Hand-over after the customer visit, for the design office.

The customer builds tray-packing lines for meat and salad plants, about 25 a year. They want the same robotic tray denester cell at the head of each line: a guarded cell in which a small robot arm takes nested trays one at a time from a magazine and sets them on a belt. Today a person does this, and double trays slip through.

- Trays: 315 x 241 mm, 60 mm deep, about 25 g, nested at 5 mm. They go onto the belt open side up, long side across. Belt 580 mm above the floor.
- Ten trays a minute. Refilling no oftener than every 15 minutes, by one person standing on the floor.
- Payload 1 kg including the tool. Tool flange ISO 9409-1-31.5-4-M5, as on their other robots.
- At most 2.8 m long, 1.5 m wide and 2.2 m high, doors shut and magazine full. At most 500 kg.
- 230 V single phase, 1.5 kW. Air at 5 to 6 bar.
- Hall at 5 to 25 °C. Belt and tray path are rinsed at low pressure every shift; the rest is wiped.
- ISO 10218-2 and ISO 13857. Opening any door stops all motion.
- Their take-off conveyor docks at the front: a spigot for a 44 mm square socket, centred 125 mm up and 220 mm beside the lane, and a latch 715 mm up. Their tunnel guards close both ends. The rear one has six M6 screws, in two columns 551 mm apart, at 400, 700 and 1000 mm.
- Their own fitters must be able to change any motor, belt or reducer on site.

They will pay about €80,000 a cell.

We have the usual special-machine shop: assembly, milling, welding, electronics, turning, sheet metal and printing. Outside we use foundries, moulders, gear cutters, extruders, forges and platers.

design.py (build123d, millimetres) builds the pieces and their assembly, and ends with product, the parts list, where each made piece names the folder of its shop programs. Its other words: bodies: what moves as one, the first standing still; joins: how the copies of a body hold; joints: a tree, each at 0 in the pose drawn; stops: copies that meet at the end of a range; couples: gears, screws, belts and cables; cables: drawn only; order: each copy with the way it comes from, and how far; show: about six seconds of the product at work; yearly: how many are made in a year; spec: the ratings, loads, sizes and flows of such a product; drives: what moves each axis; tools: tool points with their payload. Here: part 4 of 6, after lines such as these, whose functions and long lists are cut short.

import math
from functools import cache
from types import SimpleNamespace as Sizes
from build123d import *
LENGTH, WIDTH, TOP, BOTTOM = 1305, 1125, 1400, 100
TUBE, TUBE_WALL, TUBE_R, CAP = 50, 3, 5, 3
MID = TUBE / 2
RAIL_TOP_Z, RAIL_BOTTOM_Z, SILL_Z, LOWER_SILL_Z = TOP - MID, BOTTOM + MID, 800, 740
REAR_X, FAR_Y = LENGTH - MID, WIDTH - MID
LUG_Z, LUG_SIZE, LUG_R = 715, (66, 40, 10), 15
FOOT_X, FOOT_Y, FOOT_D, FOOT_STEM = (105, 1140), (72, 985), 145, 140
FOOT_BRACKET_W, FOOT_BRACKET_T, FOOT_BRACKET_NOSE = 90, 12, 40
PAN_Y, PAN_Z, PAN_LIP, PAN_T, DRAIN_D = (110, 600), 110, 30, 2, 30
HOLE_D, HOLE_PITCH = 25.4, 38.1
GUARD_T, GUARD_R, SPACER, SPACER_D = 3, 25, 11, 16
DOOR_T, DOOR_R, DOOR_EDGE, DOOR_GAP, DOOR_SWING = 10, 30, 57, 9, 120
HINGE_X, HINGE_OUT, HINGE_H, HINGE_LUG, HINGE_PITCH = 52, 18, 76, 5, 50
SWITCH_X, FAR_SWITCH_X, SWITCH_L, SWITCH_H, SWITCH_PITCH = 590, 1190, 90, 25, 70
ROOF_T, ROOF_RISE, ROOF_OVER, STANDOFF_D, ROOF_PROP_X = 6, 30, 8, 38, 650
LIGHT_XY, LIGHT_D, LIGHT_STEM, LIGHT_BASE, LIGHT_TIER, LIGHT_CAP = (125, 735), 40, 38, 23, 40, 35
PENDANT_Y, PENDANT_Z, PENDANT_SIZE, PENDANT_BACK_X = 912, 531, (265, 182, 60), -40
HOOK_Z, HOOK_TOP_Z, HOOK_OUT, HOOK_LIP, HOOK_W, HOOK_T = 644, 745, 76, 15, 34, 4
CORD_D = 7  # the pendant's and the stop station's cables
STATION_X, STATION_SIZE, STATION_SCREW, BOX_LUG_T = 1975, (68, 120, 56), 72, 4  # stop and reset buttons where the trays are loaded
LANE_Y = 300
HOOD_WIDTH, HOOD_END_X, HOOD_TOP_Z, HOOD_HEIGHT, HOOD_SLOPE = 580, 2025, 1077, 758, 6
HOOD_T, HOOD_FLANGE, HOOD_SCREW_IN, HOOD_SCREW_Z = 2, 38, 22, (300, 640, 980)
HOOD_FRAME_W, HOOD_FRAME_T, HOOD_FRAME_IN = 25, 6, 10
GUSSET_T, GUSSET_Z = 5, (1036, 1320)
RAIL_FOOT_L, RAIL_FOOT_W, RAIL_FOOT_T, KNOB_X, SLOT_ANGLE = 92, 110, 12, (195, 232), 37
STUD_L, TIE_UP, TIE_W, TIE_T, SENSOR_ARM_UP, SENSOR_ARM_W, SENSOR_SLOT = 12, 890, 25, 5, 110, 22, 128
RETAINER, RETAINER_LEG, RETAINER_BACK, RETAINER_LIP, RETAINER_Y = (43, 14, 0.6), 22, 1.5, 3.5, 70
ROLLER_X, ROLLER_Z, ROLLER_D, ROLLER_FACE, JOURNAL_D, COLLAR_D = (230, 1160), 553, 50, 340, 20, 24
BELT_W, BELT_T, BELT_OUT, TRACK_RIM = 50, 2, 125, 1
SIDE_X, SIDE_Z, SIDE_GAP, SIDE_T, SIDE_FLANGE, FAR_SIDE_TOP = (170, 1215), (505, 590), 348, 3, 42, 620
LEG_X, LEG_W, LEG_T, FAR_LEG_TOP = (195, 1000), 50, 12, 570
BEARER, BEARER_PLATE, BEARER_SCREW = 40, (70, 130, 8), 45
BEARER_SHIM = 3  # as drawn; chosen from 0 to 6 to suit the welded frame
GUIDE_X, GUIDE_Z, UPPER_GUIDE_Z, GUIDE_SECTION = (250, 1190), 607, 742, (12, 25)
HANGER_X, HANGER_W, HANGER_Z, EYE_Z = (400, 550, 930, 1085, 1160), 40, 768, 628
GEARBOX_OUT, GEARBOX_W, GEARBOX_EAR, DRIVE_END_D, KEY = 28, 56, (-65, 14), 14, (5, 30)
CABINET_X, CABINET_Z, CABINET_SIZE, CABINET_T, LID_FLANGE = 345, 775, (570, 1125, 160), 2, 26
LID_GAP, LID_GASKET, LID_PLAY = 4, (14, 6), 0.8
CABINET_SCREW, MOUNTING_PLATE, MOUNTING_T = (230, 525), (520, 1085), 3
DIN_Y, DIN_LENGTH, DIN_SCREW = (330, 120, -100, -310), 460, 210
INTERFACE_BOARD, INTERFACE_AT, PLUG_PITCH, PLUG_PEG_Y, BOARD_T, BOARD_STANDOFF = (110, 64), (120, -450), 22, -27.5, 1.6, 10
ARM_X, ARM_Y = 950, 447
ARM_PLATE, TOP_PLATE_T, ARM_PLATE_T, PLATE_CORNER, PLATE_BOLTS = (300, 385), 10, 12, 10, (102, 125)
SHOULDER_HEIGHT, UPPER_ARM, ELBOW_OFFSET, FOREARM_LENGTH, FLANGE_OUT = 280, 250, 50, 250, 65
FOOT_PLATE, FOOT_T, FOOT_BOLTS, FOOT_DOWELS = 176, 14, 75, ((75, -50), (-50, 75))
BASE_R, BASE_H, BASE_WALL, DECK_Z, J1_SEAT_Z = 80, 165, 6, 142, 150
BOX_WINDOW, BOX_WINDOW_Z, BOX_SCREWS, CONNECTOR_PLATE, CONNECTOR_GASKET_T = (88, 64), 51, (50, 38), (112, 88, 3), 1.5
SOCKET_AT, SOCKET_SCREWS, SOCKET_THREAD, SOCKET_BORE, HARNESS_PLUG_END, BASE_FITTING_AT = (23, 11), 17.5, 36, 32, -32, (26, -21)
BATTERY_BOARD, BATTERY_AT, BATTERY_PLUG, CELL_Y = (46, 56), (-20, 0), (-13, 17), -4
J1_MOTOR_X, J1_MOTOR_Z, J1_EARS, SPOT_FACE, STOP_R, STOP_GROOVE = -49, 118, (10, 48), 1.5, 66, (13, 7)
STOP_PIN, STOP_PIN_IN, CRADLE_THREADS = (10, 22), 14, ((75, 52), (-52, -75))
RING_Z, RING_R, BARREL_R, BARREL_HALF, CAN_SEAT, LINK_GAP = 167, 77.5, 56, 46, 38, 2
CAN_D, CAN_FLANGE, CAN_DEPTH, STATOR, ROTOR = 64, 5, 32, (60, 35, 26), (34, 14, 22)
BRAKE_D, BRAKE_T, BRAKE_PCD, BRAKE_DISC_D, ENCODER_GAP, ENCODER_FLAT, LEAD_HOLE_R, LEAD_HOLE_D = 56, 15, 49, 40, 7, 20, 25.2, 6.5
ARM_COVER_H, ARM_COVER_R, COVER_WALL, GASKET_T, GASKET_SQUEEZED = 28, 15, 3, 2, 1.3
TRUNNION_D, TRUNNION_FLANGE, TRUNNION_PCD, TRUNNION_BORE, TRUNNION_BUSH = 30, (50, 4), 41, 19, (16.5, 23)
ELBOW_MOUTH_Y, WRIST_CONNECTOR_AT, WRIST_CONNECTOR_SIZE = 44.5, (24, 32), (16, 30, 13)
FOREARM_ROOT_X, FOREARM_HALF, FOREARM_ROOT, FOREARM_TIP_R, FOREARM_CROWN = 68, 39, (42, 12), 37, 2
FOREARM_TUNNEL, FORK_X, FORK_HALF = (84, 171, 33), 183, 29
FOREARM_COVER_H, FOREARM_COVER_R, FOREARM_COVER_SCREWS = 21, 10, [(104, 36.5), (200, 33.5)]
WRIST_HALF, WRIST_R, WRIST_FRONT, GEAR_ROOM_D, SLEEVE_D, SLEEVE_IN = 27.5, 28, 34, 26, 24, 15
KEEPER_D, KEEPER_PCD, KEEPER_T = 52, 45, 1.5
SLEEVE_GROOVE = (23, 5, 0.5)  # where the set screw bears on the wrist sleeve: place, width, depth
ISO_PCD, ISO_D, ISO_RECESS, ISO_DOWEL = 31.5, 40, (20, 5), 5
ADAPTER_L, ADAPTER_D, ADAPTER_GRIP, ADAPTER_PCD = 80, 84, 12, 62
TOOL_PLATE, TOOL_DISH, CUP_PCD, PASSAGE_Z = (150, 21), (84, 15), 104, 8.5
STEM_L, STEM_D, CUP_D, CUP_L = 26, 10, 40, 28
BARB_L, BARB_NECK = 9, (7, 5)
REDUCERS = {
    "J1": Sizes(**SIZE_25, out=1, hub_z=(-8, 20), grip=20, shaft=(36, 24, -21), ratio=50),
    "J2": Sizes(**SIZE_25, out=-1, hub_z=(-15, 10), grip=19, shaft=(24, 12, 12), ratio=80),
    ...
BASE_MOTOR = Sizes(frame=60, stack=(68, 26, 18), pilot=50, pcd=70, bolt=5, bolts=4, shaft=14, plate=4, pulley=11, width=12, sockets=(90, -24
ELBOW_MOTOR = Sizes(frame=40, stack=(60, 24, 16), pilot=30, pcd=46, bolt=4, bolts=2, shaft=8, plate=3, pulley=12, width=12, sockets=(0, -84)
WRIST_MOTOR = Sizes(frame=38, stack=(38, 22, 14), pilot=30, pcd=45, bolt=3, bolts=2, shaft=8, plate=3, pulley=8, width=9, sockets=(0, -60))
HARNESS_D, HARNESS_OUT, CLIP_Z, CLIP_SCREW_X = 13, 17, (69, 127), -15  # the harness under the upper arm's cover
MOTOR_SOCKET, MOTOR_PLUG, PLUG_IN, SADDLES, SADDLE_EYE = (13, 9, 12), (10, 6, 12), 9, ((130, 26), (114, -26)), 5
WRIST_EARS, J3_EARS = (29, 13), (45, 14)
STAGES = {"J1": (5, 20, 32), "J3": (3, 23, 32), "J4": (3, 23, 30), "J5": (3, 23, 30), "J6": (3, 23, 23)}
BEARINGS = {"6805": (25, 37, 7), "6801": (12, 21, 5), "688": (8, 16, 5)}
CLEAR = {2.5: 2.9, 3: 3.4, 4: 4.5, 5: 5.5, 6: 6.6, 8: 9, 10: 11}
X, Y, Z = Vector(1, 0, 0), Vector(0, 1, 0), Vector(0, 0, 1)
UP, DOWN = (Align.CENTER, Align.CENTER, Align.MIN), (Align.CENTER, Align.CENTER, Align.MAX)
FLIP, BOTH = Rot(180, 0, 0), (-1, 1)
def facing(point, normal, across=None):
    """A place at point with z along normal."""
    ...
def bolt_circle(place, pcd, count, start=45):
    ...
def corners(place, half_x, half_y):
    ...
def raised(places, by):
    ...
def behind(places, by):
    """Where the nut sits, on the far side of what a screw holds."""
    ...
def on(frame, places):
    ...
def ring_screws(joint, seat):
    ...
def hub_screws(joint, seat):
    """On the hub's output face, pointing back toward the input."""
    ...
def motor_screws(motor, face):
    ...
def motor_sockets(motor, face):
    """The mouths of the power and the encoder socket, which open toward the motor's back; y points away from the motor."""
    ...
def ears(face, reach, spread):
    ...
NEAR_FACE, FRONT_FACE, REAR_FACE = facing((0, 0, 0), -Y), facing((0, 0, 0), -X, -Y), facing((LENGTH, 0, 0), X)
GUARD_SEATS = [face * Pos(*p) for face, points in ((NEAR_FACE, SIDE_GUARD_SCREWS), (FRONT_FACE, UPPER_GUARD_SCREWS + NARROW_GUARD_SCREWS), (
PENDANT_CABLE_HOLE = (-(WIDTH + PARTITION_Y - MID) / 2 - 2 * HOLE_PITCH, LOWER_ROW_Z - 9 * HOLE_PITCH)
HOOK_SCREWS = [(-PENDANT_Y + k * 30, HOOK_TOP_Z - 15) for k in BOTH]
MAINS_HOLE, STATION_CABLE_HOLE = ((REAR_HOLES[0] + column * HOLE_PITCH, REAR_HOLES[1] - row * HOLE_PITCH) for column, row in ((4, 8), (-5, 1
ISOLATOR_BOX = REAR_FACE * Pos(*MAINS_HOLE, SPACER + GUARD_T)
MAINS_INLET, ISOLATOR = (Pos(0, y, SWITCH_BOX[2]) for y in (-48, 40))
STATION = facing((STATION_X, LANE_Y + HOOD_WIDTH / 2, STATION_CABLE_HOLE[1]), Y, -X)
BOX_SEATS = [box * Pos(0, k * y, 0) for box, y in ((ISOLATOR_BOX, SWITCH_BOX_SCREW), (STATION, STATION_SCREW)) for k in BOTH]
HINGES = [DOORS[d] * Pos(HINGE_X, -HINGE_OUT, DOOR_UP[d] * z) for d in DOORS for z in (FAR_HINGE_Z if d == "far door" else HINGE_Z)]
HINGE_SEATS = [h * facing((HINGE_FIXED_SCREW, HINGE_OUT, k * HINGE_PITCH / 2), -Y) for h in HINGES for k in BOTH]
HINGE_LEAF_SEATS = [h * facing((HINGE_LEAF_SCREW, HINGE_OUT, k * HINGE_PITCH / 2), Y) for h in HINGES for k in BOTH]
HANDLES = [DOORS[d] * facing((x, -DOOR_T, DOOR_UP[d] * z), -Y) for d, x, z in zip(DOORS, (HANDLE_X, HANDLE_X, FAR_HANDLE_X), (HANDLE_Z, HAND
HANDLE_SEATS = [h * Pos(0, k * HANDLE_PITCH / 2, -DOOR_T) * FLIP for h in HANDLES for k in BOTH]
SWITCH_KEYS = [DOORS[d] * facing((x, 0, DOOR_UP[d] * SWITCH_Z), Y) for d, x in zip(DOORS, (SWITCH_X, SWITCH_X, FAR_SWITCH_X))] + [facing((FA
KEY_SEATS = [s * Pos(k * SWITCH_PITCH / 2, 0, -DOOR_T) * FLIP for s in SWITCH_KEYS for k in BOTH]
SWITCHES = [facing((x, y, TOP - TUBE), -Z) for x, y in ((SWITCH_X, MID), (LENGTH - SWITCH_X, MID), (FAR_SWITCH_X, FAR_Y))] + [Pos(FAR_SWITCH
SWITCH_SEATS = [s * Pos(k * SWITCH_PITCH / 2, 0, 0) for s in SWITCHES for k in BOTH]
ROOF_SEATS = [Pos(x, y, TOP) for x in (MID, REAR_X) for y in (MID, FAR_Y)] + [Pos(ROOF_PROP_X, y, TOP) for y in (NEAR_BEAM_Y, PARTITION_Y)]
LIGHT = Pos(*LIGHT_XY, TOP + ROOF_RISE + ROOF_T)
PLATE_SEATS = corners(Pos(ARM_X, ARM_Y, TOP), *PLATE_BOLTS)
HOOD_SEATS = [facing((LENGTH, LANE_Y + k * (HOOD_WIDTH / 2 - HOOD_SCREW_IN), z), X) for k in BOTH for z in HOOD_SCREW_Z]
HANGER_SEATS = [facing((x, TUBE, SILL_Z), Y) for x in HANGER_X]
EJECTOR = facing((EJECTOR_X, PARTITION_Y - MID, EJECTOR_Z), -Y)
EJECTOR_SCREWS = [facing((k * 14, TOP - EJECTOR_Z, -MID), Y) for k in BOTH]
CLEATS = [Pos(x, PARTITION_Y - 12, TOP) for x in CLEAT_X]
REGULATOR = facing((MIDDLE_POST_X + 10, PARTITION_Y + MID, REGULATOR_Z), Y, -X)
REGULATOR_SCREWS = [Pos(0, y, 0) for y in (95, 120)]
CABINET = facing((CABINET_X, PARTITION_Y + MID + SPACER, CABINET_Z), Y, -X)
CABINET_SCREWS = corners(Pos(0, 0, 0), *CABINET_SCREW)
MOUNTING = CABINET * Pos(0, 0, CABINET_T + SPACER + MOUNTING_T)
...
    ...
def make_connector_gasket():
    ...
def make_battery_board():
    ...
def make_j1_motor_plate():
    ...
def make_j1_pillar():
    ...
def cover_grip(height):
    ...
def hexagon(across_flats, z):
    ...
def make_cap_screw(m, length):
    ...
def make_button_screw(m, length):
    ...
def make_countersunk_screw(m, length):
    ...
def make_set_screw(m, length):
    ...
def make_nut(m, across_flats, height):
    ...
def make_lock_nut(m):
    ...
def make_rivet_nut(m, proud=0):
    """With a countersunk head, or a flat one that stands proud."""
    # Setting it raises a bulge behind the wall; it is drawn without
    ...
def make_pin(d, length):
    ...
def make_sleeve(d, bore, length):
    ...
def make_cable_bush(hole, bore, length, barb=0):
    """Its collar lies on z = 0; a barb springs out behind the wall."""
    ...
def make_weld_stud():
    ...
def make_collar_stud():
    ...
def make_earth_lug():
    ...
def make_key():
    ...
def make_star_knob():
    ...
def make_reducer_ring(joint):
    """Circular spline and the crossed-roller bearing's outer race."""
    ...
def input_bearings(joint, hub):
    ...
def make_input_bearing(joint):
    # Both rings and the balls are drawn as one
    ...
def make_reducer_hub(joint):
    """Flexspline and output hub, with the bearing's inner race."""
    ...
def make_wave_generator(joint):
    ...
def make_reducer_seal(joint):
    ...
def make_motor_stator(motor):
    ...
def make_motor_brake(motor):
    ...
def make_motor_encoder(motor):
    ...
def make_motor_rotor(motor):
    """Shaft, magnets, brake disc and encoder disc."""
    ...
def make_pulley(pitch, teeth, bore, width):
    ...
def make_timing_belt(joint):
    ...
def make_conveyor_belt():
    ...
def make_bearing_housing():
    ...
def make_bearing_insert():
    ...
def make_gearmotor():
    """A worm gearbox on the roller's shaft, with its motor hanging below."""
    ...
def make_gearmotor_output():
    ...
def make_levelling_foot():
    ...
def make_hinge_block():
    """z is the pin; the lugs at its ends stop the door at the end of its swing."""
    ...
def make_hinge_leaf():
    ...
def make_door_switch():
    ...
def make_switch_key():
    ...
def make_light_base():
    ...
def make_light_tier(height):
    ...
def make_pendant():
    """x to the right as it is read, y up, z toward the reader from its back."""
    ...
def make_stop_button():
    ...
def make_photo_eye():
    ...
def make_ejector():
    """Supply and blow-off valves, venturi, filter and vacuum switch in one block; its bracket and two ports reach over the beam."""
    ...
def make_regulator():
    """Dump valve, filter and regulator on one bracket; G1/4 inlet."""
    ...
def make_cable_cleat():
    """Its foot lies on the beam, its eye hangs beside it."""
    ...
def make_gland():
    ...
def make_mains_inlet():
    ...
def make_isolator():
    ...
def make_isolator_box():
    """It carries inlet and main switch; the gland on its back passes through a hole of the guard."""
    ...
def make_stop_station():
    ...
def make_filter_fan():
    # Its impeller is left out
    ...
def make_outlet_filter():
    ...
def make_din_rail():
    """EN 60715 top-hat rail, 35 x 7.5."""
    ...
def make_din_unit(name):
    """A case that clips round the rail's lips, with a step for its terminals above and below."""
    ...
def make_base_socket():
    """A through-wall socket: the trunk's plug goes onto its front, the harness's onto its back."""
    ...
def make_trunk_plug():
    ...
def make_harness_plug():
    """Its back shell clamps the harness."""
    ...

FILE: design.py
def make_harness_clip():
    with BuildPart() as part:
        with BuildSketch(Plane.XZ):
            add(profile([(CLIP_SCREW_X - 5, 0), (3, 0), (3, HARNESS_OUT), (-3, HARNESS_OUT), (-3, 3), (CLIP_SCREW_X - 5, 3)], Plane.XY))
            with Locations((0, HARNESS_OUT)):
                Circle(HARNESS_D / 2 + 1.5)
                Circle(HARNESS_D / 2, mode=Mode.SUBTRACT)
        extrude(amount=4, both=True)
        drill([Pos(CLIP_SCREW_X, 0, 3)], CLEAR[4], 3)
    return part.part


def make_elbow_socket():
    w, h, _ = WRIST_CONNECTOR_SIZE
    with BuildPart() as part:
        Box(*WRIST_CONNECTOR_SIZE, align=DOWN)
        extrude(panel((-w / 2, w / 2 + 10), (-h / 2, h / 2), 1, WRIST_CONNECTOR_SCREWS, CLEAR[3]), amount=2)
    return part.part


def make_elbow_plug():
    w, h, length = WRIST_CONNECTOR_SIZE
    with BuildPart() as part:
        with Locations((0, 0, 2)):
            Box(w - 1, h - 1, length - 2, align=UP)
            with Locations((0, h / 2, 0)):  # latch
                Box(6, 3, 8, align=UP)
    return part.part


def make_lead_saddle():
    with BuildPart() as part:
        Box(12, 10, SADDLE_EYE + 3, align=UP)
        with BuildSketch(Plane.XZ):
            with Locations((0, SADDLE_EYE)):
                SlotCenterToCenter(4, 3.8)
        extrude(amount=5, both=True, mode=Mode.SUBTRACT)
    return part.part


def make_bulkhead_union():
    """Push-in ends for 4 mm tube on both sides of a plate; M12 x 1."""
    with BuildPart() as part:
        extrude(hexagon(14, 0), amount=5)
        Cylinder(5, 12, align=UP)
        Cylinder(6, 14, align=DOWN)
        drill([Pos(0, 0, 12)], 2.5, 26)
        drill([Pos(0, 0, 12), Pos(0, 0, -14) * FLIP], 4, 11)
    return part.part


def make_tube_gland():
    with BuildPart() as part:
        extrude(hexagon(11, 0), amount=4)
        Cylinder(5, 15, align=UP)
        Cylinder(4, 8, align=DOWN)
        drill([Pos(0, 0, 15)], 4.2, 23)
    return part.part


def make_air_fitting(inside):
    """A push-in fitting for 4 mm tube on an M5 thread that is inside long."""
    with BuildPart() as part:
        revolve(profile([(1.25, -inside), (2.5, -inside), (2.5, 0), (4, 0), (4, 15), (3, 15), (3, 17), (2, 17), (2, 6), (1.25, 6)]), Axis.Z)
        extrude(hexagon(8.5, 0), amount=4)
        drill([Pos(0, 0, 4)], 2.5, 4)
    return part.part


def make_suction_cup():
    r, bore, collar = CUP_D / 2, BARB_NECK[0] / 2 - 0.2, BARB_NECK[1]
    outside = [(8, 0), (8, 9), (r - 3, 13), (r - 3, 15), (11, 19), (r, CUP_L - 1), (r, CUP_L)]
    inside = [(r - 1.5, CUP_L), (8.5, 19.5), (r - 5.5, 14), (STEM_D / 2, 11), (STEM_D / 2, collar), (bore, collar), (bore, 0)]
    with BuildPart() as part:
        revolve(profile(outside + inside), Axis.Z)
    return part.part


# ---------------------------------------------------------------- where each copy stands
HOOK = FRONT_FACE * Pos(-PENDANT_Y, HOOK_Z, SPACER + GUARD_T)
PENDANT = FRONT_FACE * Pos(-PENDANT_Y, PENDANT_Z, -PENDANT_BACK_X)
SOCKET = BASE * CONNECTOR_FACE * Pos(*SOCKET_AT)
BATTERY = BASE * CONNECTOR_FACE * Pos(*BATTERY_AT) * FLIP
J2_CAN = SHOULDER * CAN
TOOL_INLET = TOOL * Pos(0, 0, ADAPTER_L) * INLET
BULKHEAD = BASE * CONNECTOR_FACE * Pos(*BASE_FITTING_AT)
HOOK_SEATS = [FRONT_FACE * Pos(x, z, SPACER + GUARD_T + HOOK_T) for x, z in HOOK_SCREWS]
GUIDE_SEATS = [facing((x, LANE_Y + k * SIDE_OUT, z), Y * k) for k, z in ((-1, GUIDE_Z), (1, GUIDE_Z), (-1, UPPER_GUIDE_Z)) for x in HANGER_X]
STEM_SEATS = bolt_circle(TOOL_FACE, CUP_PCD, 4, 0)
WRIST_AXES = ("J4", "J5", "J6")


def din_places(name):
    rail, xs, *_ = DIN_UNITS[name]
    return [MOUNTING * Pos(x, DIN_Y[rail], 0) for x in xs]


def driven_pulley(joint):
    return belt_run(joint)[2]


PLACES = {
    # frame
    "Near front post": member_places("Near front post"),
    "Near rear post": member_places("Near rear post"),
    "Far front post": member_places("Far front post"),
    "Far rear post": member_places("Far rear post"),
    "Bottom front rail": member_places("Bottom front rail"),
    "Bottom rear rail": member_places("Bottom rear rail"),
    "Long rail": member_places("Long rail"),
    "Bottom far rail": member_places("Bottom far rail"),
    "Door sill": member_places("Door sill"),
    "Front upright": member_places("Front upright"),
    "Rear upright": member_places("Rear upright"),
    "Middle post": member_places("Middle post"),
    "Lintel": member_places("Lintel"),
    "Rear rail": member_places("Rear rail"),
    "Cabinet rail": member_places("Cabinet rail"),
    "Top front rail": member_places("Top front rail"),
    "Top rear rail": member_places("Top rear rail"),
    "Top near rail": member_places("Top near rail"),
    "Top far rail": member_places("Top far rail"),
    "Near roof beam": member_places("Near roof beam"),
    "Far roof beam": member_places("Far roof beam"),
    "Cross beam": member_places("Cross beam"),
    "Beam tie": member_places("Beam tie"),
    "Short rail": member_places("Short rail"),
    "Docking socket": member_places("Docking socket"),
    "Docking lug": [FRONT_FACE * Pos(-TUBE_R, LUG_Z)],
    "Tube cap": [Pos(x, y, BOTTOM) for x in (MID, REAR_X) for y in (MID, FAR_Y)] + [facing((x, y, RAIL_TOP_Z), n) for x in (MID, REAR_X) for y, n in ((0, Y), (WIDTH, -Y))],
    "Near foot bracket": [Pos(x, FOOT_Y[0], BOTTOM - FOOT_BRACKET_T) for x in FOOT_X],
    "Far foot bracket": [Pos(x, FOOT_Y[1], BOTTOM) * FLIP for x in FOOT_X],
    "Drip pan": [Pos(TUBE, sum(PAN_Y) / 2, PAN_Z)],
    "Near leg": [Pos(x, TUBE + LEG_T / 2, BOTTOM) for x in LEG_X],
    "Far leg": [Pos(x, BEARER_Y[1] + LEG_T / 2, BOTTOM) for x in LEG_X],
    "Gusset": [facing((LENGTH, y, 0), -Y) for y in (LANE_Y - MOUTH_HALF, LANE_Y + HOOD_WIDTH / 2)],
    "Levelling foot": [Pos(x, y, 0) for x in FOOT_X for y in FOOT_Y],
    "Foot nut": [Pos(x, y, BOTTOM - FOOT_BRACKET_T - 18) for x in FOOT_X for y in FOOT_Y],
    "Large rivet nut": FRAME_NUTS[6],
    "Middle rivet nut": FRAME_NUTS[5],
    "Small rivet nut": FRAME_NUTS[4],
    "Top plate": [Pos(ARM_X, ARM_Y, TOP)],
    "Arm plate": [BASE],
    "Plate spacer": [p * Pos(0, 0, -TUBE) for p in PLATE_SEATS if p.position.Y < ARM_Y],
    "Plate screw": raised(PLATE_SEATS, TOP_PLATE_T),
    # guards, doors, roof
    "Side guard": raised([NEAR_FACE], SPACER),
    "Upper guard": raised([FRONT_FACE], SPACER),
    "Narrow guard": raised([FRONT_FACE], SPACER),
    "Rear guard": raised([REAR_FACE], SPACER),
    "Guard spacer": GUARD_SEATS + on(CABINET, raised(CABINET_SCREWS, -SPACER)),
    "Guard screw": raised(GUARD_SEATS, SPACER + GUARD_T),
    "Door leaf": [facing((0, -DOOR_T / 2, 0), -Y), facing((LENGTH, -DOOR_T / 2, 0), Y, -X)],
    "Far door": [facing((0, WIDTH + DOOR_T / 2, 0), -Y)],
    "Hinge block": HINGES,
    "Hinge leaf": HINGES,
    "Hinge screw": raised(HINGE_SEATS, HINGE_OUT - 7),
    "Leaf washer": HINGE_LEAF_SEATS,
    "Leaf screw": raised(HINGE_LEAF_SEATS, 1.6),
    "Handle": HANDLES,
    "Handle washer": HANDLE_SEATS,
    "Handle screw": raised(HANDLE_SEATS, 1.2),
    "Door switch": SWITCHES,
    "Switch screw": raised(SWITCH_SEATS, SWITCH_H),
    "Switch key": SWITCH_KEYS,
    "Key washer": KEY_SEATS,
    "Key screw": raised(KEY_SEATS, 1),
    "Roof standoff": ROOF_SEATS,
    "Roof": [Pos(0, 0, TOP + ROOF_RISE)],
    "Roof washer": raised(ROOF_SEATS, ROOF_RISE + ROOF_T),
    "Roof screw": raised(ROOF_SEATS, ROOF_RISE + ROOF_T + 1.6),

    "Light base": [LIGHT],
    "Green lens": raised([LIGHT], LIGHT_STEM + LIGHT_BASE),
    "Amber lens": raised([LIGHT], LIGHT_STEM + LIGHT_BASE + LIGHT_TIER),
    "Red lens": raised([LIGHT], LIGHT_STEM + LIGHT_BASE + 2 * LIGHT_TIER),
    "Light cap": raised([LIGHT], LIGHT_STEM + LIGHT_BASE + 3 * LIGHT_TIER),
    "Light nut": raised([LIGHT], -ROOF_T - 10),
    "Pendant cable grommet": [FRONT_FACE * Pos(*PENDANT_CABLE_HOLE, SPACER + GUARD_T)],
    "Station cable grommet": [REAR_FACE * Pos(*STATION_CABLE_HOLE, SPACER + GUARD_T)],
    "Pendant hook": [HOOK],
    "Hook screw": HOOK_SEATS,
    "Hook nut": behind(HOOK_SEATS, HOOK_T + GUARD_T),
    "Pendant": [PENDANT],
    "Stop button": [PENDANT * Pos(PENDANT_SIZE[0] / 2 - 32, PENDANT_SIZE[1] / 2 - 30, PENDANT_SIZE[2] + 4)],
    # hood and magazine
    "Near hood wall": [facing((LENGTH, LANE_Y - HOOD_WIDTH / 2, 0), -Y)],
    "Far hood wall": [facing((LENGTH, LANE_Y + HOOD_WIDTH / 2, 0), -Y)],
    "Hood top": [Pos(HOOD_END_X, LANE_Y, HOOD_TOP_Z) * Rot(0, -HOOD_SLOPE, 0)],
    "Hood frame": [facing((HOOD_END_X - HOOD_FRAME_IN, LANE_Y, 0), X)],
    "Hood screw": raised(HOOD_SEATS, HOOD_T),
    "Mouth plate": [MAGAZINE],
    "Mouth screw": on(MAGAZINE, raised(MOUTH_SEATS, GUSSET_T)),
    "Lower rail": on(MAGAZINE, RAILS[:2]),
    "Upper rail": on(MAGAZINE, RAILS[2:]),
    "Lower rail foot": on(MAGAZINE, RAIL_FEET[:2]),
    "Upper rail foot": on(MAGAZINE, RAIL_FEET[2:]),
    "Star knob": on(MAGAZINE, raised(KNOB_SEATS, RAIL_FOOT_T)),
    "Cross tie": [MAGAZINE * facing((0, -RAIL_Y, TIE_UP), -Y)],
    "Sensor arm": [STACK_EYE],
    "Weld stud": on(MAGAZINE, TIE_SEATS + SENSOR_ARM_SEATS) + EARTH_STUDS,
    "Tie nut": on(MAGAZINE, raised(TIE_SEATS + SENSOR_ARM_SEATS, TIE_T)),
    "Retainer": on(MAGAZINE, RETAINERS),
    "Retainer screw": [MAGAZINE * r * p for r in RETAINERS for p in raised(RETAINER_SCREWS, RETAINER[2])],
    "Photo eye": BELT_EYES + [STACK_EYE],
    "Eye nut": BELT_EYES + [STACK_EYE],
    # conveyor
    "Bearer": [facing((x, BEARER_Y[0] + BEARER_PLATE[2], BEARER_Z), Y) for x in LEG_X],
    "Bearer plate": BEARER_ENDS,
    "Bearer shim": raised(BEARER_ENDS[1::2], -BEARER_SHIM),
    "Bearer rivet nut": SIDE_SEATS,
    "Bearer screw": raised(LEG_SEATS, BEARER_PLATE[2]),
    "Near side": [facing((0, LANE_Y - SIDE_OUT, 0), -Y)],
    "Far side": [facing((0, LANE_Y + SIDE_OUT, 0), -Y)],
    "Side screw": raised(SIDE_SEATS, SIDE_T),
    "Slider bed": [Pos(0, LANE_Y, BELT_Z)],
    "Bed screw": BED_SEATS,
    "Bed nut": behind(BED_SEATS, 2 * SIDE_T),
    "Tail guard": [Pos(0, LANE_Y, 0)],
    "Tail rivet nut": raised(TAIL_SEATS, -SIDE_T),
    "Tail screw": TAIL_SEATS,
    "Idler roller": [facing((ROLLER_X[0], LANE_Y, ROLLER_Z), Y)],
    "Drive roller": [facing((ROLLER_X[1], LANE_Y, ROLLER_Z), Y)],
    "Conveyor belt": [facing((ROLLER_X[0], LANE_Y + k * BELT_OUT, ROLLER_Z), Y) for k in BOTH],
    "Bearing housing": BEARING_UNITS,
    "Bearing insert": BEARING_UNITS,
    "Bearing set screw": [u * UNIT_SET_SCREW for u in BEARING_UNITS],
    "Unit screw": raised(UNIT_SEATS, 8),
    "Unit nut": behind(UNIT_SEATS, SIDE_T),
    "Drive key": [GEARBOX * facing((DRIVE_END_D / 2 - 3, 0, GEARBOX_W / 2), X, Z)],
    "Gearmotor": [GEARBOX],
    "Gearmotor output": [GEARBOX],
    "Gearbox spacer": on(GEARBOX, raised(GEARBOX_EARS, -GEARBOX_OUT)),
    "Gearbox screw": on(GEARBOX, raised(GEARBOX_EARS, 6)),
    "Gearbox nut": on(GEARBOX, behind(GEARBOX_EARS, GEARBOX_OUT + SIDE_T)),
    "Tray guide": [Pos(0, LANE_Y - GUIDE_OUT, GUIDE_Z), Pos(0, LANE_Y + GUIDE_OUT, GUIDE_Z) * FLIP, Pos(0, LANE_Y - GUIDE_OUT, UPPER_GUIDE_Z)],
    "Guide hanger": [Pos(x, TUBE, 0) for x in HANGER_X],
    "Hanger screw": raised(HANGER_SEATS, SIDE_T),
    "Guide screw": GUIDE_SEATS,
    # cabinet and air
    "Cabinet": [CABINET],
    "Lid rivet nut": on(CABINET, LID_SCREWS),
    "Cabinet lid": raised([CABINET], LID_Z),
    "Lid gasket": raised([CABINET], LID_Z - CABINET_T),
    "Lid screw": on(CABINET, raised(LID_SCREWS, LID_PLAY + CABINET_T)),
    "Mounting plate": [MOUNTING],
    "Cabinet screw": on(CABINET, raised(CABINET_SCREWS, CABINET_T)),
    "Collar stud": on(CABINET, raised(COLLAR_STUDS, CABINET_T)),
    "Plate nut": on(MOUNTING, COLLAR_STUDS),
    "Filter fan": on(CABINET, VENTS[:1]),
    "Outlet filter": on(CABINET, VENTS[1:]),
    "Vent screw": [CABINET * vent * p for vent in VENTS for p in behind(VENT_SCREWS, CABINET_T)],
    "Gland": on(CABINET, GLANDS),
    "Mains inlet": [ISOLATOR_BOX * MAINS_INLET],
    "Isolator": [ISOLATOR_BOX * ISOLATOR],
    "Isolator box": [ISOLATOR_BOX],
    "Stop station": [STATION],
    "Station stop button": [STATION * Pos(0, 26, STATION_SIZE[2])],
    "Reset button": [STATION * Pos(0, -30, STATION_SIZE[2])],
    "Box screw": raised(BOX_SEATS, BOX_LUG_T),
    "Box nut": behind(BOX_SEATS[:2], GUARD_T) + behind(BOX_SEATS[2:], HOOD_T),
    "Panel nut": [CABINET * p * Pos(0, 0, -CABINET_T) * FLIP for p in GLANDS],
    "Mounting rail": [MOUNTING * Pos(0, y, 0) for y in DIN_Y],
    "Rail screw": on(MOUNTING, raised(DIN_SCREWS, 1)),
    "Rail nut": on(MOUNTING, behind(DIN_SCREWS, MOUNTING_T)),
    "Breaker": din_places("Breaker"),
    "Line filter": din_places("Line filter"),
    "Contactor": din_places("Contactor"),
    "Power supply": din_places("Power supply"),
    "Braking resistor": din_places("Braking resistor"),
    "Safety relay": din_places("Safety relay"),
    "Logic controller": din_places("Logic controller"),
    "Network switch": din_places("Network switch"),
    "Motion controller": din_places("Motion controller"),
    "Servo drive": din_places("Servo drive"),
    "Belt inverter": din_places("Belt inverter"),
    "Terminal strip": din_places("Terminal strip"),
    "Earth lock washer": EARTH_SEATS,
    "Earth lug": raised(EARTH_SEATS, 0.6),
    "Earth screw": raised(EARTH_SEATS[:2], 1.4),
    "Earth nut": behind(EARTH_SEATS[:1], MOUNTING_T) + raised(EARTH_STUDS, 1.4),
    "Interface board": [MOUNTING * Pos(*INTERFACE_AT, BOARD_STANDOFF - MOUNTING_T)],
    "Board standoff": on(MOUNTING * Pos(*INTERFACE_AT, -MOUNTING_T), INTERFACE_SCREWS) + on(BATTERY, BATTERY_SCREWS),
    "Board screw": on(MOUNTING * Pos(*INTERFACE_AT, -MOUNTING_T), raised(INTERFACE_SCREWS, BOARD_STANDOFF + BOARD_T)) + on(BATTERY, raised(BATTERY_SCREWS, BOARD_STANDOFF + BOARD_T)),
    "Ejector": [EJECTOR],
    "Ejector screw": on(EJECTOR, raised(EJECTOR_SCREWS, 3)),
    "Air regulator": [REGULATOR],
    "Regulator screw": on(REGULATOR, raised(REGULATOR_SCREWS, 3)),
    "Cable cleat": CLEATS,
    "Cleat screw": raised(CLEATS, 3),
    # arm: base and J1
    "Base": [BASE],
    "Foot dowel": [BASE * Pos(*p, -10) for p in FOOT_DOWELS],
    "Foot washer": on(BASE, FOOT_SEATS),
    "Foot screw": on(BASE, raised(FOOT_SEATS, 1.6)),
    "J1 reducer ring": [SEATS["J1"]],
    "J1 reducer hub": [HUBS["J1"]],
    "J1 wave generator": [SEATS["J1"]],
    "J1 input bearing": input_bearings("J1", HUBS["J1"]),
    "J1 reducer seal": [SEATS["J1"]],
    "J1 ring screw": raised(ring_screws("J1", SEATS["J1"]), REDUCERS["J1"].flange),
    "J1 hub screw": raised(hub_screws("J1", HUBS["J1"]), REDUCERS["J1"].grip),
    "J1 motor": [MOTORS["J1"][1]],
    "J1 motor brake": [MOTORS["J1"][1]],
    "J1 motor encoder": [MOTORS["J1"][1]],
    "J1 motor rotor": [MOTORS["J1"][1]],
    "J1 motor plate": [MOTORS["J1"][1]],
    "J1 motor screw": raised(motor_screws(*MOTORS["J1"]), BASE_MOTOR.plate),
    "J1 pillar": on(BASE, J1_PILLARS),
    "J1 plate screw": on(BASE, raised(J1_PILLARS, DECK_Z + SPOT_FACE - J1_MOTOR_Z)),
    "J1 motor pulley": raised([MOTORS["J1"][1]], BASE_MOTOR.pulley),
    "J1 pulley": [driven_pulley("J1")],
    "J1 belt": [belt_run("J1")[0]],
    "Stop pin": raised([BASE * BASE_STOP, SHOULDER * SHOULDER_STOP], -STOP_PIN_IN),
    "Connector gasket": [BASE * BOX_FACE],
    "Connector plate": [BASE * CONNECTOR_FACE],
    "Connector screw": corners(BASE * CONNECTOR_FACE, *BOX_SCREWS),
    "Base socket": [SOCKET],
    "Socket screw": corners(SOCKET * Pos(0, 0, 3), SOCKET_SCREWS, SOCKET_SCREWS),
    "Trunk plug": [SOCKET],
    "Harness plug": [SOCKET],
    "Battery board": raised([BATTERY], BOARD_STANDOFF),
    "Bulkhead union": [BULKHEAD],
    "Bulkhead nut": behind([BULKHEAD], CONNECTOR_PLATE[2]),
    # arm: shoulder and J2
    "Shoulder": [SHOULDER],
    "J1 cable sleeve": raised([HUBS["J1"]], REDUCERS["J1"].hub_z[1]),
    "Motor can": [J2_CAN],
    "Lead grommet": [J2_CAN * Pos(0, LEAD_HOLE_R, -CAN_DEPTH) * FLIP],
    "J2 stator": raised([J2_CAN], CAN_FLANGE - 2 - STATOR[2]),
    "J2 rotor": raised([J2_CAN], 1 - ROTOR[2]),
    "Rotor shaft": [J2_CAN],
    "Tail bearing outer ring": raised([J2_CAN], 2 - CAN_DEPTH),
    "Tail bearing inner ring": raised([J2_CAN], 2 - CAN_DEPTH),
    "J2 brake": raised([J2_CAN], -CAN_DEPTH),
    "J2 brake disc": raised([J2_CAN], -CAN_DEPTH),
    "Encoder magnet": raised([J2_CAN], -CAN_DEPTH - BRAKE_T - 4),
    "Encoder spacer": on(J2_CAN * Pos(0, 0, -CAN_DEPTH - BRAKE_T), BRAKE_SCREWS),
    "Encoder board": raised([J2_CAN], -CAN_DEPTH - BRAKE_T - ENCODER_GAP - BOARD_T),
    "Brake screw": on(J2_CAN * Pos(0, 0, -CAN_DEPTH - BRAKE_T - ENCODER_GAP - BOARD_T), BRAKE_SCREWS),
    "J2 reducer ring": [SEATS["J2"]],
    "J2 reducer hub": [HUBS["J2"]],
    "J2 wave generator": [HUBS["J2"]],
    "J2 reducer seal": [SEATS["J2"]],
    "J2 ring screw": raised(ring_screws("J2", SEATS["J2"]), REDUCERS["J2"].flange),
    "J2 hub screw": raised(hub_screws("J2", HUBS["J2"]), REDUCERS["J2"].grip),
    "Support bearing outer ring": [link * facing((0, -BARREL_HALF, z), Y) for link, z in ((SHOULDER, SHOULDER_HEIGHT), (ELBOW, 0))] + [FOREARM * J5_BEARING_SEAT * FLIP],
    "Support bearing inner ring": [link * facing((0, -BARREL_HALF, z), Y) for link, z in ((SHOULDER, SHOULDER_HEIGHT), (ELBOW, 0))] + [FOREARM * J5_BEARING_SEAT * FLIP],
    "Trunnion": on(UPPER, TRUNNIONS),
    "Trunnion bush": on(UPPER, raised(TRUNNIONS, TRUNNION_FLANGE[1])),
    "Trunnion screw": [p for t in on(UPPER, raised(TRUNNIONS, TRUNNION_FLANGE[1])) for p in bolt_circle(t, TRUNNION_PCD, 4)],
    # arm: upper arm and J3
    "Upper arm": [UPPER],
    "J3 reducer ring": [SEATS["J3"]],
    "J3 reducer hub": [HUBS["J3"]],
    "J3 wave generator": [SEATS["J3"]],
    "J3 input bearing": input_bearings("J3", HUBS["J3"]),
    "J3 reducer seal": [SEATS["J3"]],
    "J3 ring screw": raised(ring_screws("J3", SEATS["J3"]), REDUCERS["J3"].flange),
    "J3 hub screw": raised(hub_screws("J3", HUBS["J3"]), REDUCERS["J3"].grip),
    "J3 motor": [MOTORS["J3"][1]],
    "J3 motor brake": [MOTORS["J3"][1]],
    "J3 motor encoder": [MOTORS["J3"][1]],
    "J3 motor rotor": [MOTORS["J3"][1]],
    "J3 motor plate": [MOTORS["J3"][1]],
    "J3 motor screw": raised(motor_screws(*MOTORS["J3"]), ELBOW_MOTOR.plate),
    "J3 plate screw": raised(ears(UPPER * J3_FACE, *J3_EARS), ELBOW_MOTOR.plate),
    "J3 motor pulley": raised([MOTORS["J3"][1]], ELBOW_MOTOR.pulley),
    "J3 pulley": [driven_pulley("J3")],
    "J3 belt": [belt_run("J3")[0]],
    "Upper arm gasket": on(UPPER, ARM_COVERS),
    "Upper arm cover": on(UPPER, raised(ARM_COVERS, GASKET_SQUEEZED)),
    "Upper cover screw": [UPPER * c * p for c in raised(ARM_COVERS, GASKET_SQUEEZED + cover_grip(ARM_COVER_H)) for p in ARM_COVER_HOLES],
    # arm: elbow and J4
    "Elbow": [ELBOW],
    "J4 reducer ring": [SEATS["J4"]],
    "J4 reducer hub": [HUBS["J4"]],
    "J4 wave generator": [SEATS["J4"]],
    "J4 input bearing": input_bearings("J4", HUBS["J4"]),
    "J4 reducer seal": [SEATS["J4"]],
    "J4 ring screw": raised(ring_screws("J4", SEATS["J4"]), REDUCERS["J4"].flange),
    "J4 hub screw": raised(hub_screws("J4", HUBS["J4"]), REDUCERS["J4"].grip),
    "Wrist motor": [MOTORS[j][1] for j in WRIST_AXES],
    "Wrist motor brake": [MOTORS[j][1] for j in WRIST_AXES],
    "Wrist motor encoder": [MOTORS[j][1] for j in WRIST_AXES],
    "Wrist motor rotor": [MOTORS[j][1] for j in WRIST_AXES],
    "J4 motor plate": [MOTORS["J4"][1]],
    "Wrist motor screw": [p for j in WRIST_AXES for p in raised(motor_screws(*MOTORS[j]), WRIST_MOTOR.plate)],
    "Wrist plate screw": [p * FLIP for p in ears(MOTORS["J4"][1], *WRIST_EARS)] + [p for j in WRIST_AXES[1:] for p in raised(ears(MOTORS[j][1], *WRIST_EARS), WRIST_MOTOR.plate)],
    "Wrist motor pulley": raised([MOTORS[j][1] for j in WRIST_AXES], WRIST_MOTOR.pulley),
    "J4 pulley": [driven_pulley("J4")],
    "J4 belt": [belt_run("J4")[0]],
    "Elbow gasket": [ELBOW * ELBOW_BACK],
    "Elbow cap": raised([ELBOW * ELBOW_BACK], GASKET_SQUEEZED),
    "Elbow cap screw": on(ELBOW * ELBOW_BACK, raised(ELBOW_CAP_HOLES, GASKET_SQUEEZED + 10)),
    # arm: forearm, J5 and J6
    "Forearm": [FOREARM],
    "J4 cable sleeve": raised([HUBS["J4"]], REDUCERS["J4"].hub_z[1]),
    "J5 reducer ring": [SEATS["J5"]],
    "J5 reducer hub": [HUBS["J5"]],
    "J5 wave generator": [SEATS["J5"]],
    "J5 input bearing": input_bearings("J5", HUBS["J5"]),
    "J5 reducer seal": [SEATS["J5"]],
    "J5 ring screw": raised(ring_screws("J5", SEATS["J5"]), REDUCERS["J5"].flange),
    "J5 hub screw": raised(hub_screws("J5", HUBS["J5"]), REDUCERS["J5"].grip),
    "Wrist motor plate": [MOTORS[j][1] for j in WRIST_AXES[1:]],
    "J5 pulley": [driven_pulley("J5")],
    "J5 belt": [belt_run("J5")[0]],
    "J6 pulley": [driven_pulley("J6")],
    "J6 belt": [belt_run("J6")[0]],
    "Bearing keeper": [FOREARM * J5_BEARING_SEAT],
    "Keeper screw": on(FOREARM * J5_BEARING_SEAT, raised(KEEPER_SCREWS, KEEPER_T)),
    "Forearm gasket": on(FOREARM, FOREARM_COVERS),
    "Forearm cover": on(FOREARM, raised(FOREARM_COVERS, GASKET_SQUEEZED)),
    "Forearm cover screw": [FOREARM * c * p for c in raised(FOREARM_COVERS, GASKET_SQUEEZED + cover_grip(FOREARM_COVER_H)) for p in FOREARM_COVER_HOLES],
    "Tube gland": [FOREARM * TUBE_GLAND],
    "Power plug": [motor_sockets(*motor)[0] for motor in MOTORS.values()],
    "Encoder plug": [motor_sockets(*motor)[1] for motor in MOTORS.values()],
    "Harness clip": on(UPPER, CLIPS),
    "Clip screw": on(UPPER, raised(CLIP_SEATS, 3)),
    "Elbow socket": [ELBOW * WRIST_CONNECTOR],
    "Elbow plug": [ELBOW * WRIST_CONNECTOR],
    "Elbow socket screw": on(ELBOW * WRIST_CONNECTOR, raised(WRIST_CONNECTOR_SCREWS, 2)),
    "Lead saddle": [FOREARM * Pos(*p, -FOREARM_TUNNEL[2]) for p in SADDLES],
    "Wrist": [WRIST],
    "Wrist sleeve": [WRIST * BEVEL_AXIS],
    "Sleeve set screw": raised([WRIST * SLEEVE_SCREW], -SLEEVE_GROOVE[2]),
    "Bevel bearing outer ring": [WRIST * BEVEL_AXIS * Pos(0, 0, z) for z in (SLEEVE_IN, FOREARM_HALF - BEARINGS["688"][2])],
    "Bevel bearing inner ring": [WRIST * BEVEL_AXIS * Pos(0, 0, z) for z in (SLEEVE_IN, FOREARM_HALF - BEARINGS["688"][2])],
    "Bevel shaft": [WRIST * BEVEL_AXIS],
    "Bevel pinion": [WRIST * BEVEL_AXIS],
    "Bevel wheel": [WRIST * facing((0, 0, 0), X)],
    "J6 reducer ring": [SEATS["J6"]],
    "J6 reducer hub": [HUBS["J6"]],
    "J6 wave generator": [SEATS["J6"]],
    "J6 input bearing": input_bearings("J6", HUBS["J6"]),
    "J6 reducer seal": [SEATS["J6"]],
    "J6 ring screw": raised(ring_screws("J6", SEATS["J6"]), REDUCERS["J6"].flange),
    "Tool flange": [TOOL],
    "J6 hub screw": [p * Pos(0, 0, -10) * FLIP for p in hub_screws("J6", HUBS["J6"])],
    # suction tool
    "Tool dowel": [TOOL * Pos(ISO_PCD / 2, 0, -6)],
    "Tool adapter": [TOOL],
    "Tool plate": raised([TOOL], ADAPTER_L),
    "Adapter screw": on(TOOL, raised(TOOL_SCREWS, ADAPTER_GRIP)),
    "Tool screw": on(TOOL, raised(TOOL_PLATE_SCREWS, ADAPTER_L + TOOL_DISH[1])),
    "Passage plug": [p * Rot(0, 90, 0) for p in bolt_circle(TOOL * Pos(0, 0, ADAPTER_L + PASSAGE_Z), TOOL_PLATE[0] - 1, 4, 0)],
    "Inlet insert": [TOOL_INLET],
    "Air fitting": [TOOL_INLET],
    "Stem insert": STEM_SEATS,
    "Cup stem": STEM_SEATS,
    "Suction cup": raised(STEM_SEATS, STEM_L),
}


def copies(name, piece):
    return [place * piece for place in PLACES[name]]


if __name__ == "__main__":
    assembly = Compound(children=[
        *copies("Near front post", make_near_front_post()),  # Near front post
        *copies("Near rear post", make_near_rear_post()),  # Near rear post
        *copies("Far front post", make_far_front_post()),  # Far front post
        *copies("Far rear post", make_far_rear_post()),  # Far rear post
        *copies("Bottom front rail", make_bottom_front_rail()),  # Bottom front rail
        *copies("Bottom rear rail", make_bottom_rear_rail()),  # Bottom rear rail
        *copies("Long rail", make_long_rail()),  # Long rail
        *copies("Bottom far rail", make_bottom_far_rail()),  # Bottom far rail
        *copies("Door sill", make_door_sill()),  # Door sill
        *copies("Front upright", make_front_upright()),  # Front upright
        *copies("Rear upright", make_rear_upright()),  # Rear upright
        *copies("Middle post", make_middle_post()),  # Middle post
        *copies("Lintel", make_lintel()),  # Lintel
        *copies("Rear rail", make_rear_rail()),  # Rear rail
        *copies("Cabinet rail", make_cabinet_rail()),  # Cabinet rail
        *copies("Top front rail", make_top_front_rail()),  # Top front rail
        *copies("Top rear rail", make_top_rear_rail()),  # Top rear rail
        *copies("Top near rail", make_top_near_rail()),  # Top near rail
        *copies("Top far rail", make_top_far_rail()),  # Top far rail
        *copies("Near roof beam", make_near_roof_beam()),  # Near roof beam
        *copies("Far roof beam", make_far_roof_beam()),  # Far roof beam
        *copies("Cross beam", make_cross_beam()),  # Cross beam
        *copies("Beam tie", make_beam_tie()),  # Beam tie
        *copies("Short rail", make_short_rail()),  # Short rail
        *copies("Docking socket", make_docking_socket()),  # Docking socket
        *copies("Docking lug", make_docking_lug()),  # Docking lug
        *copies("Tube cap", make_tube_cap()),  # Tube cap
        *copies("Near foot bracket", make_near_foot_bracket()),  # Near foot bracket
        *copies("Far foot bracket", make_far_foot_bracket()),  # Far foot bracket
        *copies("Drip pan", make_drip_pan()),  # Drip pan
        *copies("Near leg", make_near_leg()),  # Near leg
        *copies("Far leg", make_far_leg()),  # Far leg
        *copies("Gusset", make_gusset()),  # Gusset
        *copies("Levelling foot", make_levelling_foot()),  # Levelling foot
        *copies("Foot nut", make_nut(20, 30, 18)),  # Foot nut
        *copies("Large rivet nut", make_rivet_nut(6)),  # Large rivet nut
        *copies("Middle rivet nut", make_rivet_nut(5)),  # Middle rivet nut
        *copies("Small rivet nut", make_rivet_nut(4)),  # Small rivet nut
        *copies("Top plate", make_top_plate()),  # Top plate
        *copies("Arm plate", make_arm_plate()),  # Arm plate
        *copies("Plate spacer", make_plate_spacer()),  # Plate spacer
        *copies("Plate screw", make_countersunk_screw(10, 70)),  # Plate screw
        *copies("Side guard", make_side_guard()),  # Side guard
        *copies("Upper guard", make_upper_guard()),  # Upper guard
        *copies("Narrow guard", make_narrow_guard()),  # Narrow guard
        *copies("Rear guard", make_rear_guard()),  # Rear guard
        *copies("Guard spacer", make_guard_spacer()),  # Guard spacer
        *copies("Guard screw", make_button_screw(6, 25)),  # Guard screw
        *copies("Door leaf", make_door_leaf()),  # Door leaf
        *copies("Far door", make_far_door()),  # Far door
        *copies("Hinge block", make_hinge_block()),  # Hinge block
        *copies("Hinge leaf", make_hinge_leaf()),  # Hinge leaf
        *copies("Hinge screw", make_cap_screw(6, 25)),  # Hinge screw
        *copies("Leaf washer", make_sleeve(18, 6.4, 1.6)),  # Leaf washer
        *copies("Leaf screw", make_button_screw(6, 18)),  # Leaf screw
        *copies("Handle", make_handle()),  # Handle
        *copies("Handle washer", make_sleeve(15, 5.3, 1.2)),  # Handle washer
        *copies("Handle screw", make_button_screw(5, 20)),  # Handle screw
        *copies("Door switch", make_door_switch()),  # Door switch
        *copies("Switch screw", make_cap_screw(4, 35)),  # Switch screw
        *copies("Switch key", make_switch_key()),  # Switch key
        *copies("Key washer", make_sleeve(12, 4.3, 1)),  # Key washer
        *copies("Key screw", make_button_screw(4, 20)),  # Key screw
        *copies("Roof standoff", make_roof_standoff()),  # Roof standoff
        *copies("Roof", make_roof()),  # Roof
        *copies("Roof washer", make_sleeve(12, 6.4, 1.6)),  # Roof washer

        *copies("Roof screw", make_button_screw(6, 50)),  # Roof screw
        *copies("Light base", make_light_base()),  # Light base
        *copies("Green lens", make_light_tier(LIGHT_TIER)),  # Green lens
        *copies("Amber lens", make_light_tier(LIGHT_TIER)),  # Amber lens
        *copies("Red lens", make_light_tier(LIGHT_TIER)),  # Red lens
        *copies("Light cap", make_light_tier(LIGHT_CAP)),  # Light cap
        *copies("Light nut", make_nut(20, 30, 10)),  # Light nut
        *copies("Pendant cable grommet", make_cable_bush(HOLE_D, CORD_D, GUARD_T, 0.8)),  # Pendant cable grommet
        *copies("Station cable grommet", make_cable_bush(HOLE_D, CORD_D, GUARD_T, 0.8)),  # Station cable grommet
        *copies("Pendant hook", make_pendant_hook()),  # Pendant hook
        *copies("Hook screw", make_button_screw(5, 14)),  # Hook screw
        *copies("Hook nut", make_lock_nut(5)),  # Hook nut
        *copies("Pendant", make_pendant()),  # Pendant
        *copies("Stop button", make_stop_button()),  # Stop button
        *copies("Near hood wall", make_near_hood_wall()),  # Near hood wall
        *copies("Far hood wall", make_far_hood_wall()),  # Far hood wall
        *copies("Hood top", make_hood_top()),  # Hood top
        *copies("Hood frame", make_hood_frame()),  # Hood frame
        *copies("Hood screw", make_button_screw(6, 16)),  # Hood screw
        *copies("Mouth plate", make_mouth_plate()),  # Mouth plate
        *copies("Mouth screw", make_button_screw(5, 16)),  # Mouth screw
        *copies("Lower rail", make_lower_rail()),  # Lower rail
        *copies("Upper rail", make_upper_rail()),  # Upper rail
        *copies("Lower rail foot", make_lower_rail_foot()),  # Lower rail foot
        *copies("Upper rail foot", make_upper_rail_foot()),  # Upper rail foot
        *copies("Star knob", make_star_knob()),  # Star knob
        *copies("Cross tie", make_cross_tie()),  # Cross tie
        *copies("Sensor arm", make_sensor_arm()),  # Sensor arm
        *copies("Weld stud", make_weld_stud()),  # Weld stud
        *copies("Tie nut", make_lock_nut(5)),  # Tie nut
        *copies("Retainer", make_retainer()),  # Retainer
        *copies("Retainer screw", make_button_screw(4, 8)),  # Retainer screw
        *copies("Photo eye", make_photo_eye()),  # Photo eye
        *copies("Eye nut", make_nut(12, 18, 6)),  # Eye nut
        *copies("Bearer", make_bearer()),  # Bearer
        *copies("Bearer plate", make_bearer_plate()),  # Bearer plate
        *copies("Bearer shim", make_bearer_shim()),  # Bearer shim
        *copies("Bearer rivet nut", make_rivet_nut(6)),  # Bearer rivet nut
        *copies("Bearer screw", make_cap_screw(8, 20)),  # Bearer screw
        *copies("Near side", make_near_side()),  # Near side
        *copies("Far side", make_far_side()),  # Far side
        *copies("Side screw", make_button_screw(6, 16)),  # Side screw
        *copies("Slider bed", make_slider_bed()),  # Slider bed
        *copies("Bed screw", make_button_screw(6, 14)),  # Bed screw
        *copies("Bed nut", make_lock_nut(6)),  # Bed nut
        *copies("Tail guard", make_tail_guard()),  # Tail guard
        *copies("Tail rivet nut", make_rivet_nut(6)),  # Tail rivet nut
        *copies("Tail screw", make_button_screw(6, 16)),  # Tail screw
        *copies("Idler roller", make_idler_roller()),  # Idler roller
        *copies("Drive roller", make_drive_roller()),  # Drive roller
        *copies("Conveyor belt", make_conveyor_belt()),  # Conveyor belt
        *copies("Bearing housing", make_bearing_housing()),  # Bearing housing
        *copies("Bearing insert", make_bearing_insert()),  # Bearing insert
        *copies("Bearing set screw", make_set_screw(4, 5)),  # Bearing set screw
        *copies("Unit screw", make_cap_screw(8, 22)),  # Unit screw
        *copies("Unit nut", make_lock_nut(8)),  # Unit nut
        *copies("Drive key", make_key()),  # Drive key
        *copies("Gearmotor", make_gearmotor()),  # Gearmotor
        *copies("Gearmotor output", make_gearmotor_output()),  # Gearmotor output
        *copies("Gearbox spacer", make_gearbox_spacer()),  # Gearbox spacer
        *copies("Gearbox screw", make_cap_screw(6, 45)),  # Gearbox screw
        *copies("Gearbox nut", make_lock_nut(6)),  # Gearbox nut
        *copies("Tray guide", make_tray_guide()),  # Tray guide
        *copies("Guide hanger", make_guide_hanger()),  # Guide hanger
        *copies("Hanger screw", make_button_screw(6, 16)),  # Hanger screw
        *copies("Guide screw", make_button_screw(5, 14)),  # Guide screw
        *copies("Cabinet", make_cabinet()),  # Cabinet
        *copies("Lid rivet nut", make_rivet_nut(4, LID_PLAY)),  # Lid rivet nut
        *copies("Cabinet lid", make_cabinet_lid()),  # Cabinet lid
        *copies("Lid gasket", make_lid_gasket()),  # Lid gasket
        *copies("Lid screw", make_button_screw(4, 12)),  # Lid screw
        *copies("Mounting plate", make_mounting_plate()),  # Mounting plate
        *copies("Cabinet screw", make_cap_screw(6, 25)),  # Cabinet screw
        *copies("Collar stud", make_collar_stud()),  # Collar stud
        *copies("Plate nut", make_lock_nut(6)),  # Plate nut
        *copies("Filter fan", make_filter_fan()),  # Filter fan
        *copies("Outlet filter", make_outlet_filter()),  # Outlet filter
        *copies("Vent screw", make_button_screw(4, 8)),  # Vent screw
        *copies("Gland", make_gland()),  # Gland
        *copies("Mains inlet", make_mains_inlet()),  # Mains inlet
        *copies("Isolator", make_isolator()),  # Isolator
        *copies("Isolator box", make_isolator_box()),  # Isolator box
        *copies("Stop station", make_stop_station()),  # Stop station
        *copies("Station stop button", make_stop_button()),  # Station stop button
        *copies("Reset button", make_pin(24, 8)),  # Reset button
        *copies("Box screw", make_button_screw(5, 14)),  # Box screw
        *copies("Box nut", make_lock_nut(5)),  # Box nut
        *copies("Panel nut", make_nut(25, 32, 5)),  # Panel nut
        *copies("Mounting rail", make_din_rail()),  # Mounting rail
        *copies("Rail screw", make_button_screw(4, 10)),  # Rail screw
        *copies("Rail nut", make_lock_nut(4)),  # Rail nut
        *copies("Breaker", make_din_unit("Breaker")),  # Breaker
        *copies("Line filter", make_din_unit("Line filter")),  # Line filter
        *copies("Contactor", make_din_unit("Contactor")),  # Contactor
        *copies("Power supply", make_din_unit("Power supply")),  # Power supply
        *copies("Braking resistor", make_din_unit("Braking resistor")),  # Braking resistor
        *copies("Safety relay", make_din_unit("Safety relay")),  # Safety relay
        *copies("Logic controller", make_din_unit("Logic controller")),  # Logic controller
        *copies("Network switch", make_din_unit("Network switch")),  # Network switch
        *copies("Motion controller", make_din_unit("Motion controller")),  # Motion controller
        *copies("Servo drive", make_din_unit("Servo drive")),  # Servo drive
        *copies("Belt inverter", make_din_unit("Belt inverter")),  # Belt inverter
        *copies("Terminal strip", make_din_unit("Terminal strip")),  # Terminal strip
        *copies("Earth lock washer", make_sleeve(10, 5.3, 0.6)),  # Earth lock washer
        *copies("Earth lug", make_earth_lug()),  # Earth lug
        *copies("Earth screw", make_button_screw(5, 12)),  # Earth screw
        *copies("Earth nut", make_lock_nut(5)),  # Earth nut
        *copies("Interface board", make_interface_board()),  # Interface board
        *copies("Board standoff", make_sleeve(4.2, 3, BOARD_STANDOFF)),  # Board standoff
        *copies("Board screw", make_cap_screw(3, 6)),  # Board screw
        *copies("Ejector", make_ejector()),  # Ejector
        *copies("Ejector screw", make_button_screw(5, 16)),  # Ejector screw
        *copies("Air regulator", make_regulator()),  # Air regulator
        *copies("Regulator screw", make_button_screw(5, 16)),  # Regulator screw
        *copies("Cable cleat", make_cable_cleat()),  # Cable cleat
        *copies("Cleat screw", make_button_screw(5, 16)),  # Cleat screw
        *copies("Base", make_base()),  # Base
        *copies("Foot dowel", make_pin(6, 20)),  # Foot dowel
        *copies("Foot washer", make_sleeve(16, 8.4, 1.6)),  # Foot washer
        *copies("Foot screw", make_cap_screw(8, 25)),  # Foot screw
        *copies("J1 reducer ring", make_reducer_ring("J1")),  # J1 reducer ring
        *copies("J1 reducer hub", make_reducer_hub("J1")),  # J1 reducer hub
        *copies("J1 wave generator", make_wave_generator("J1")),  # J1 wave generator
        *copies("J1 input bearing", make_input_bearing("J1")),  # J1 input bearing
        *copies("J1 reducer seal", make_reducer_seal("J1")),  # J1 reducer seal
        *copies("J1 ring screw", make_cap_screw(4, 18)),  # J1 ring screw
        *copies("J1 hub screw", make_cap_screw(5, 30)),  # J1 hub screw
        *copies("J1 motor", make_motor_stator(BASE_MOTOR)),  # J1 motor
        *copies("J1 motor brake", make_motor_brake(BASE_MOTOR)),  # J1 motor brake
        *copies("J1 motor encoder", make_motor_encoder(BASE_MOTOR)),  # J1 motor encoder
        *copies("J1 motor rotor", make_motor_rotor(BASE_MOTOR)),  # J1 motor rotor
        *copies("J1 motor plate", make_j1_motor_plate()),  # J1 motor plate
        *copies("J1 motor screw", make_cap_screw(5, 12)),  # J1 motor screw
        *copies("J1 pillar", make_j1_pillar()),  # J1 pillar
        *copies("J1 plate screw", make_cap_screw(5, 35)),  # J1 plate screw
        *copies("J1 motor pulley", make_pulley(STAGES["J1"][0], STAGES["J1"][1], BASE_MOTOR.shaft, BASE_MOTOR.width)),  # J1 motor pulley
        *copies("J1 pulley", make_pulley(STAGES["J1"][0], STAGES["J1"][2], REDUCERS["J1"].shaft[0], BASE_MOTOR.width)),  # J1 pulley
        *copies("J1 belt", make_timing_belt("J1")),  # J1 belt
        *copies("Stop pin", make_pin(*STOP_PIN)),  # Stop pin
        *copies("Connector gasket", make_connector_gasket()),  # Connector gasket
        *copies("Connector plate", make_connector_plate()),  # Connector plate
        *copies("Connector screw", make_button_screw(4, 12)),  # Connector screw
        *copies("Base socket", make_base_socket()),  # Base socket
        *copies("Socket screw", make_button_screw(3, 6)),  # Socket screw
        *copies("Trunk plug", make_trunk_plug()),  # Trunk plug
        *copies("Harness plug", make_harness_plug()),  # Harness plug
        *copies("Battery board", make_battery_board()),  # Battery board
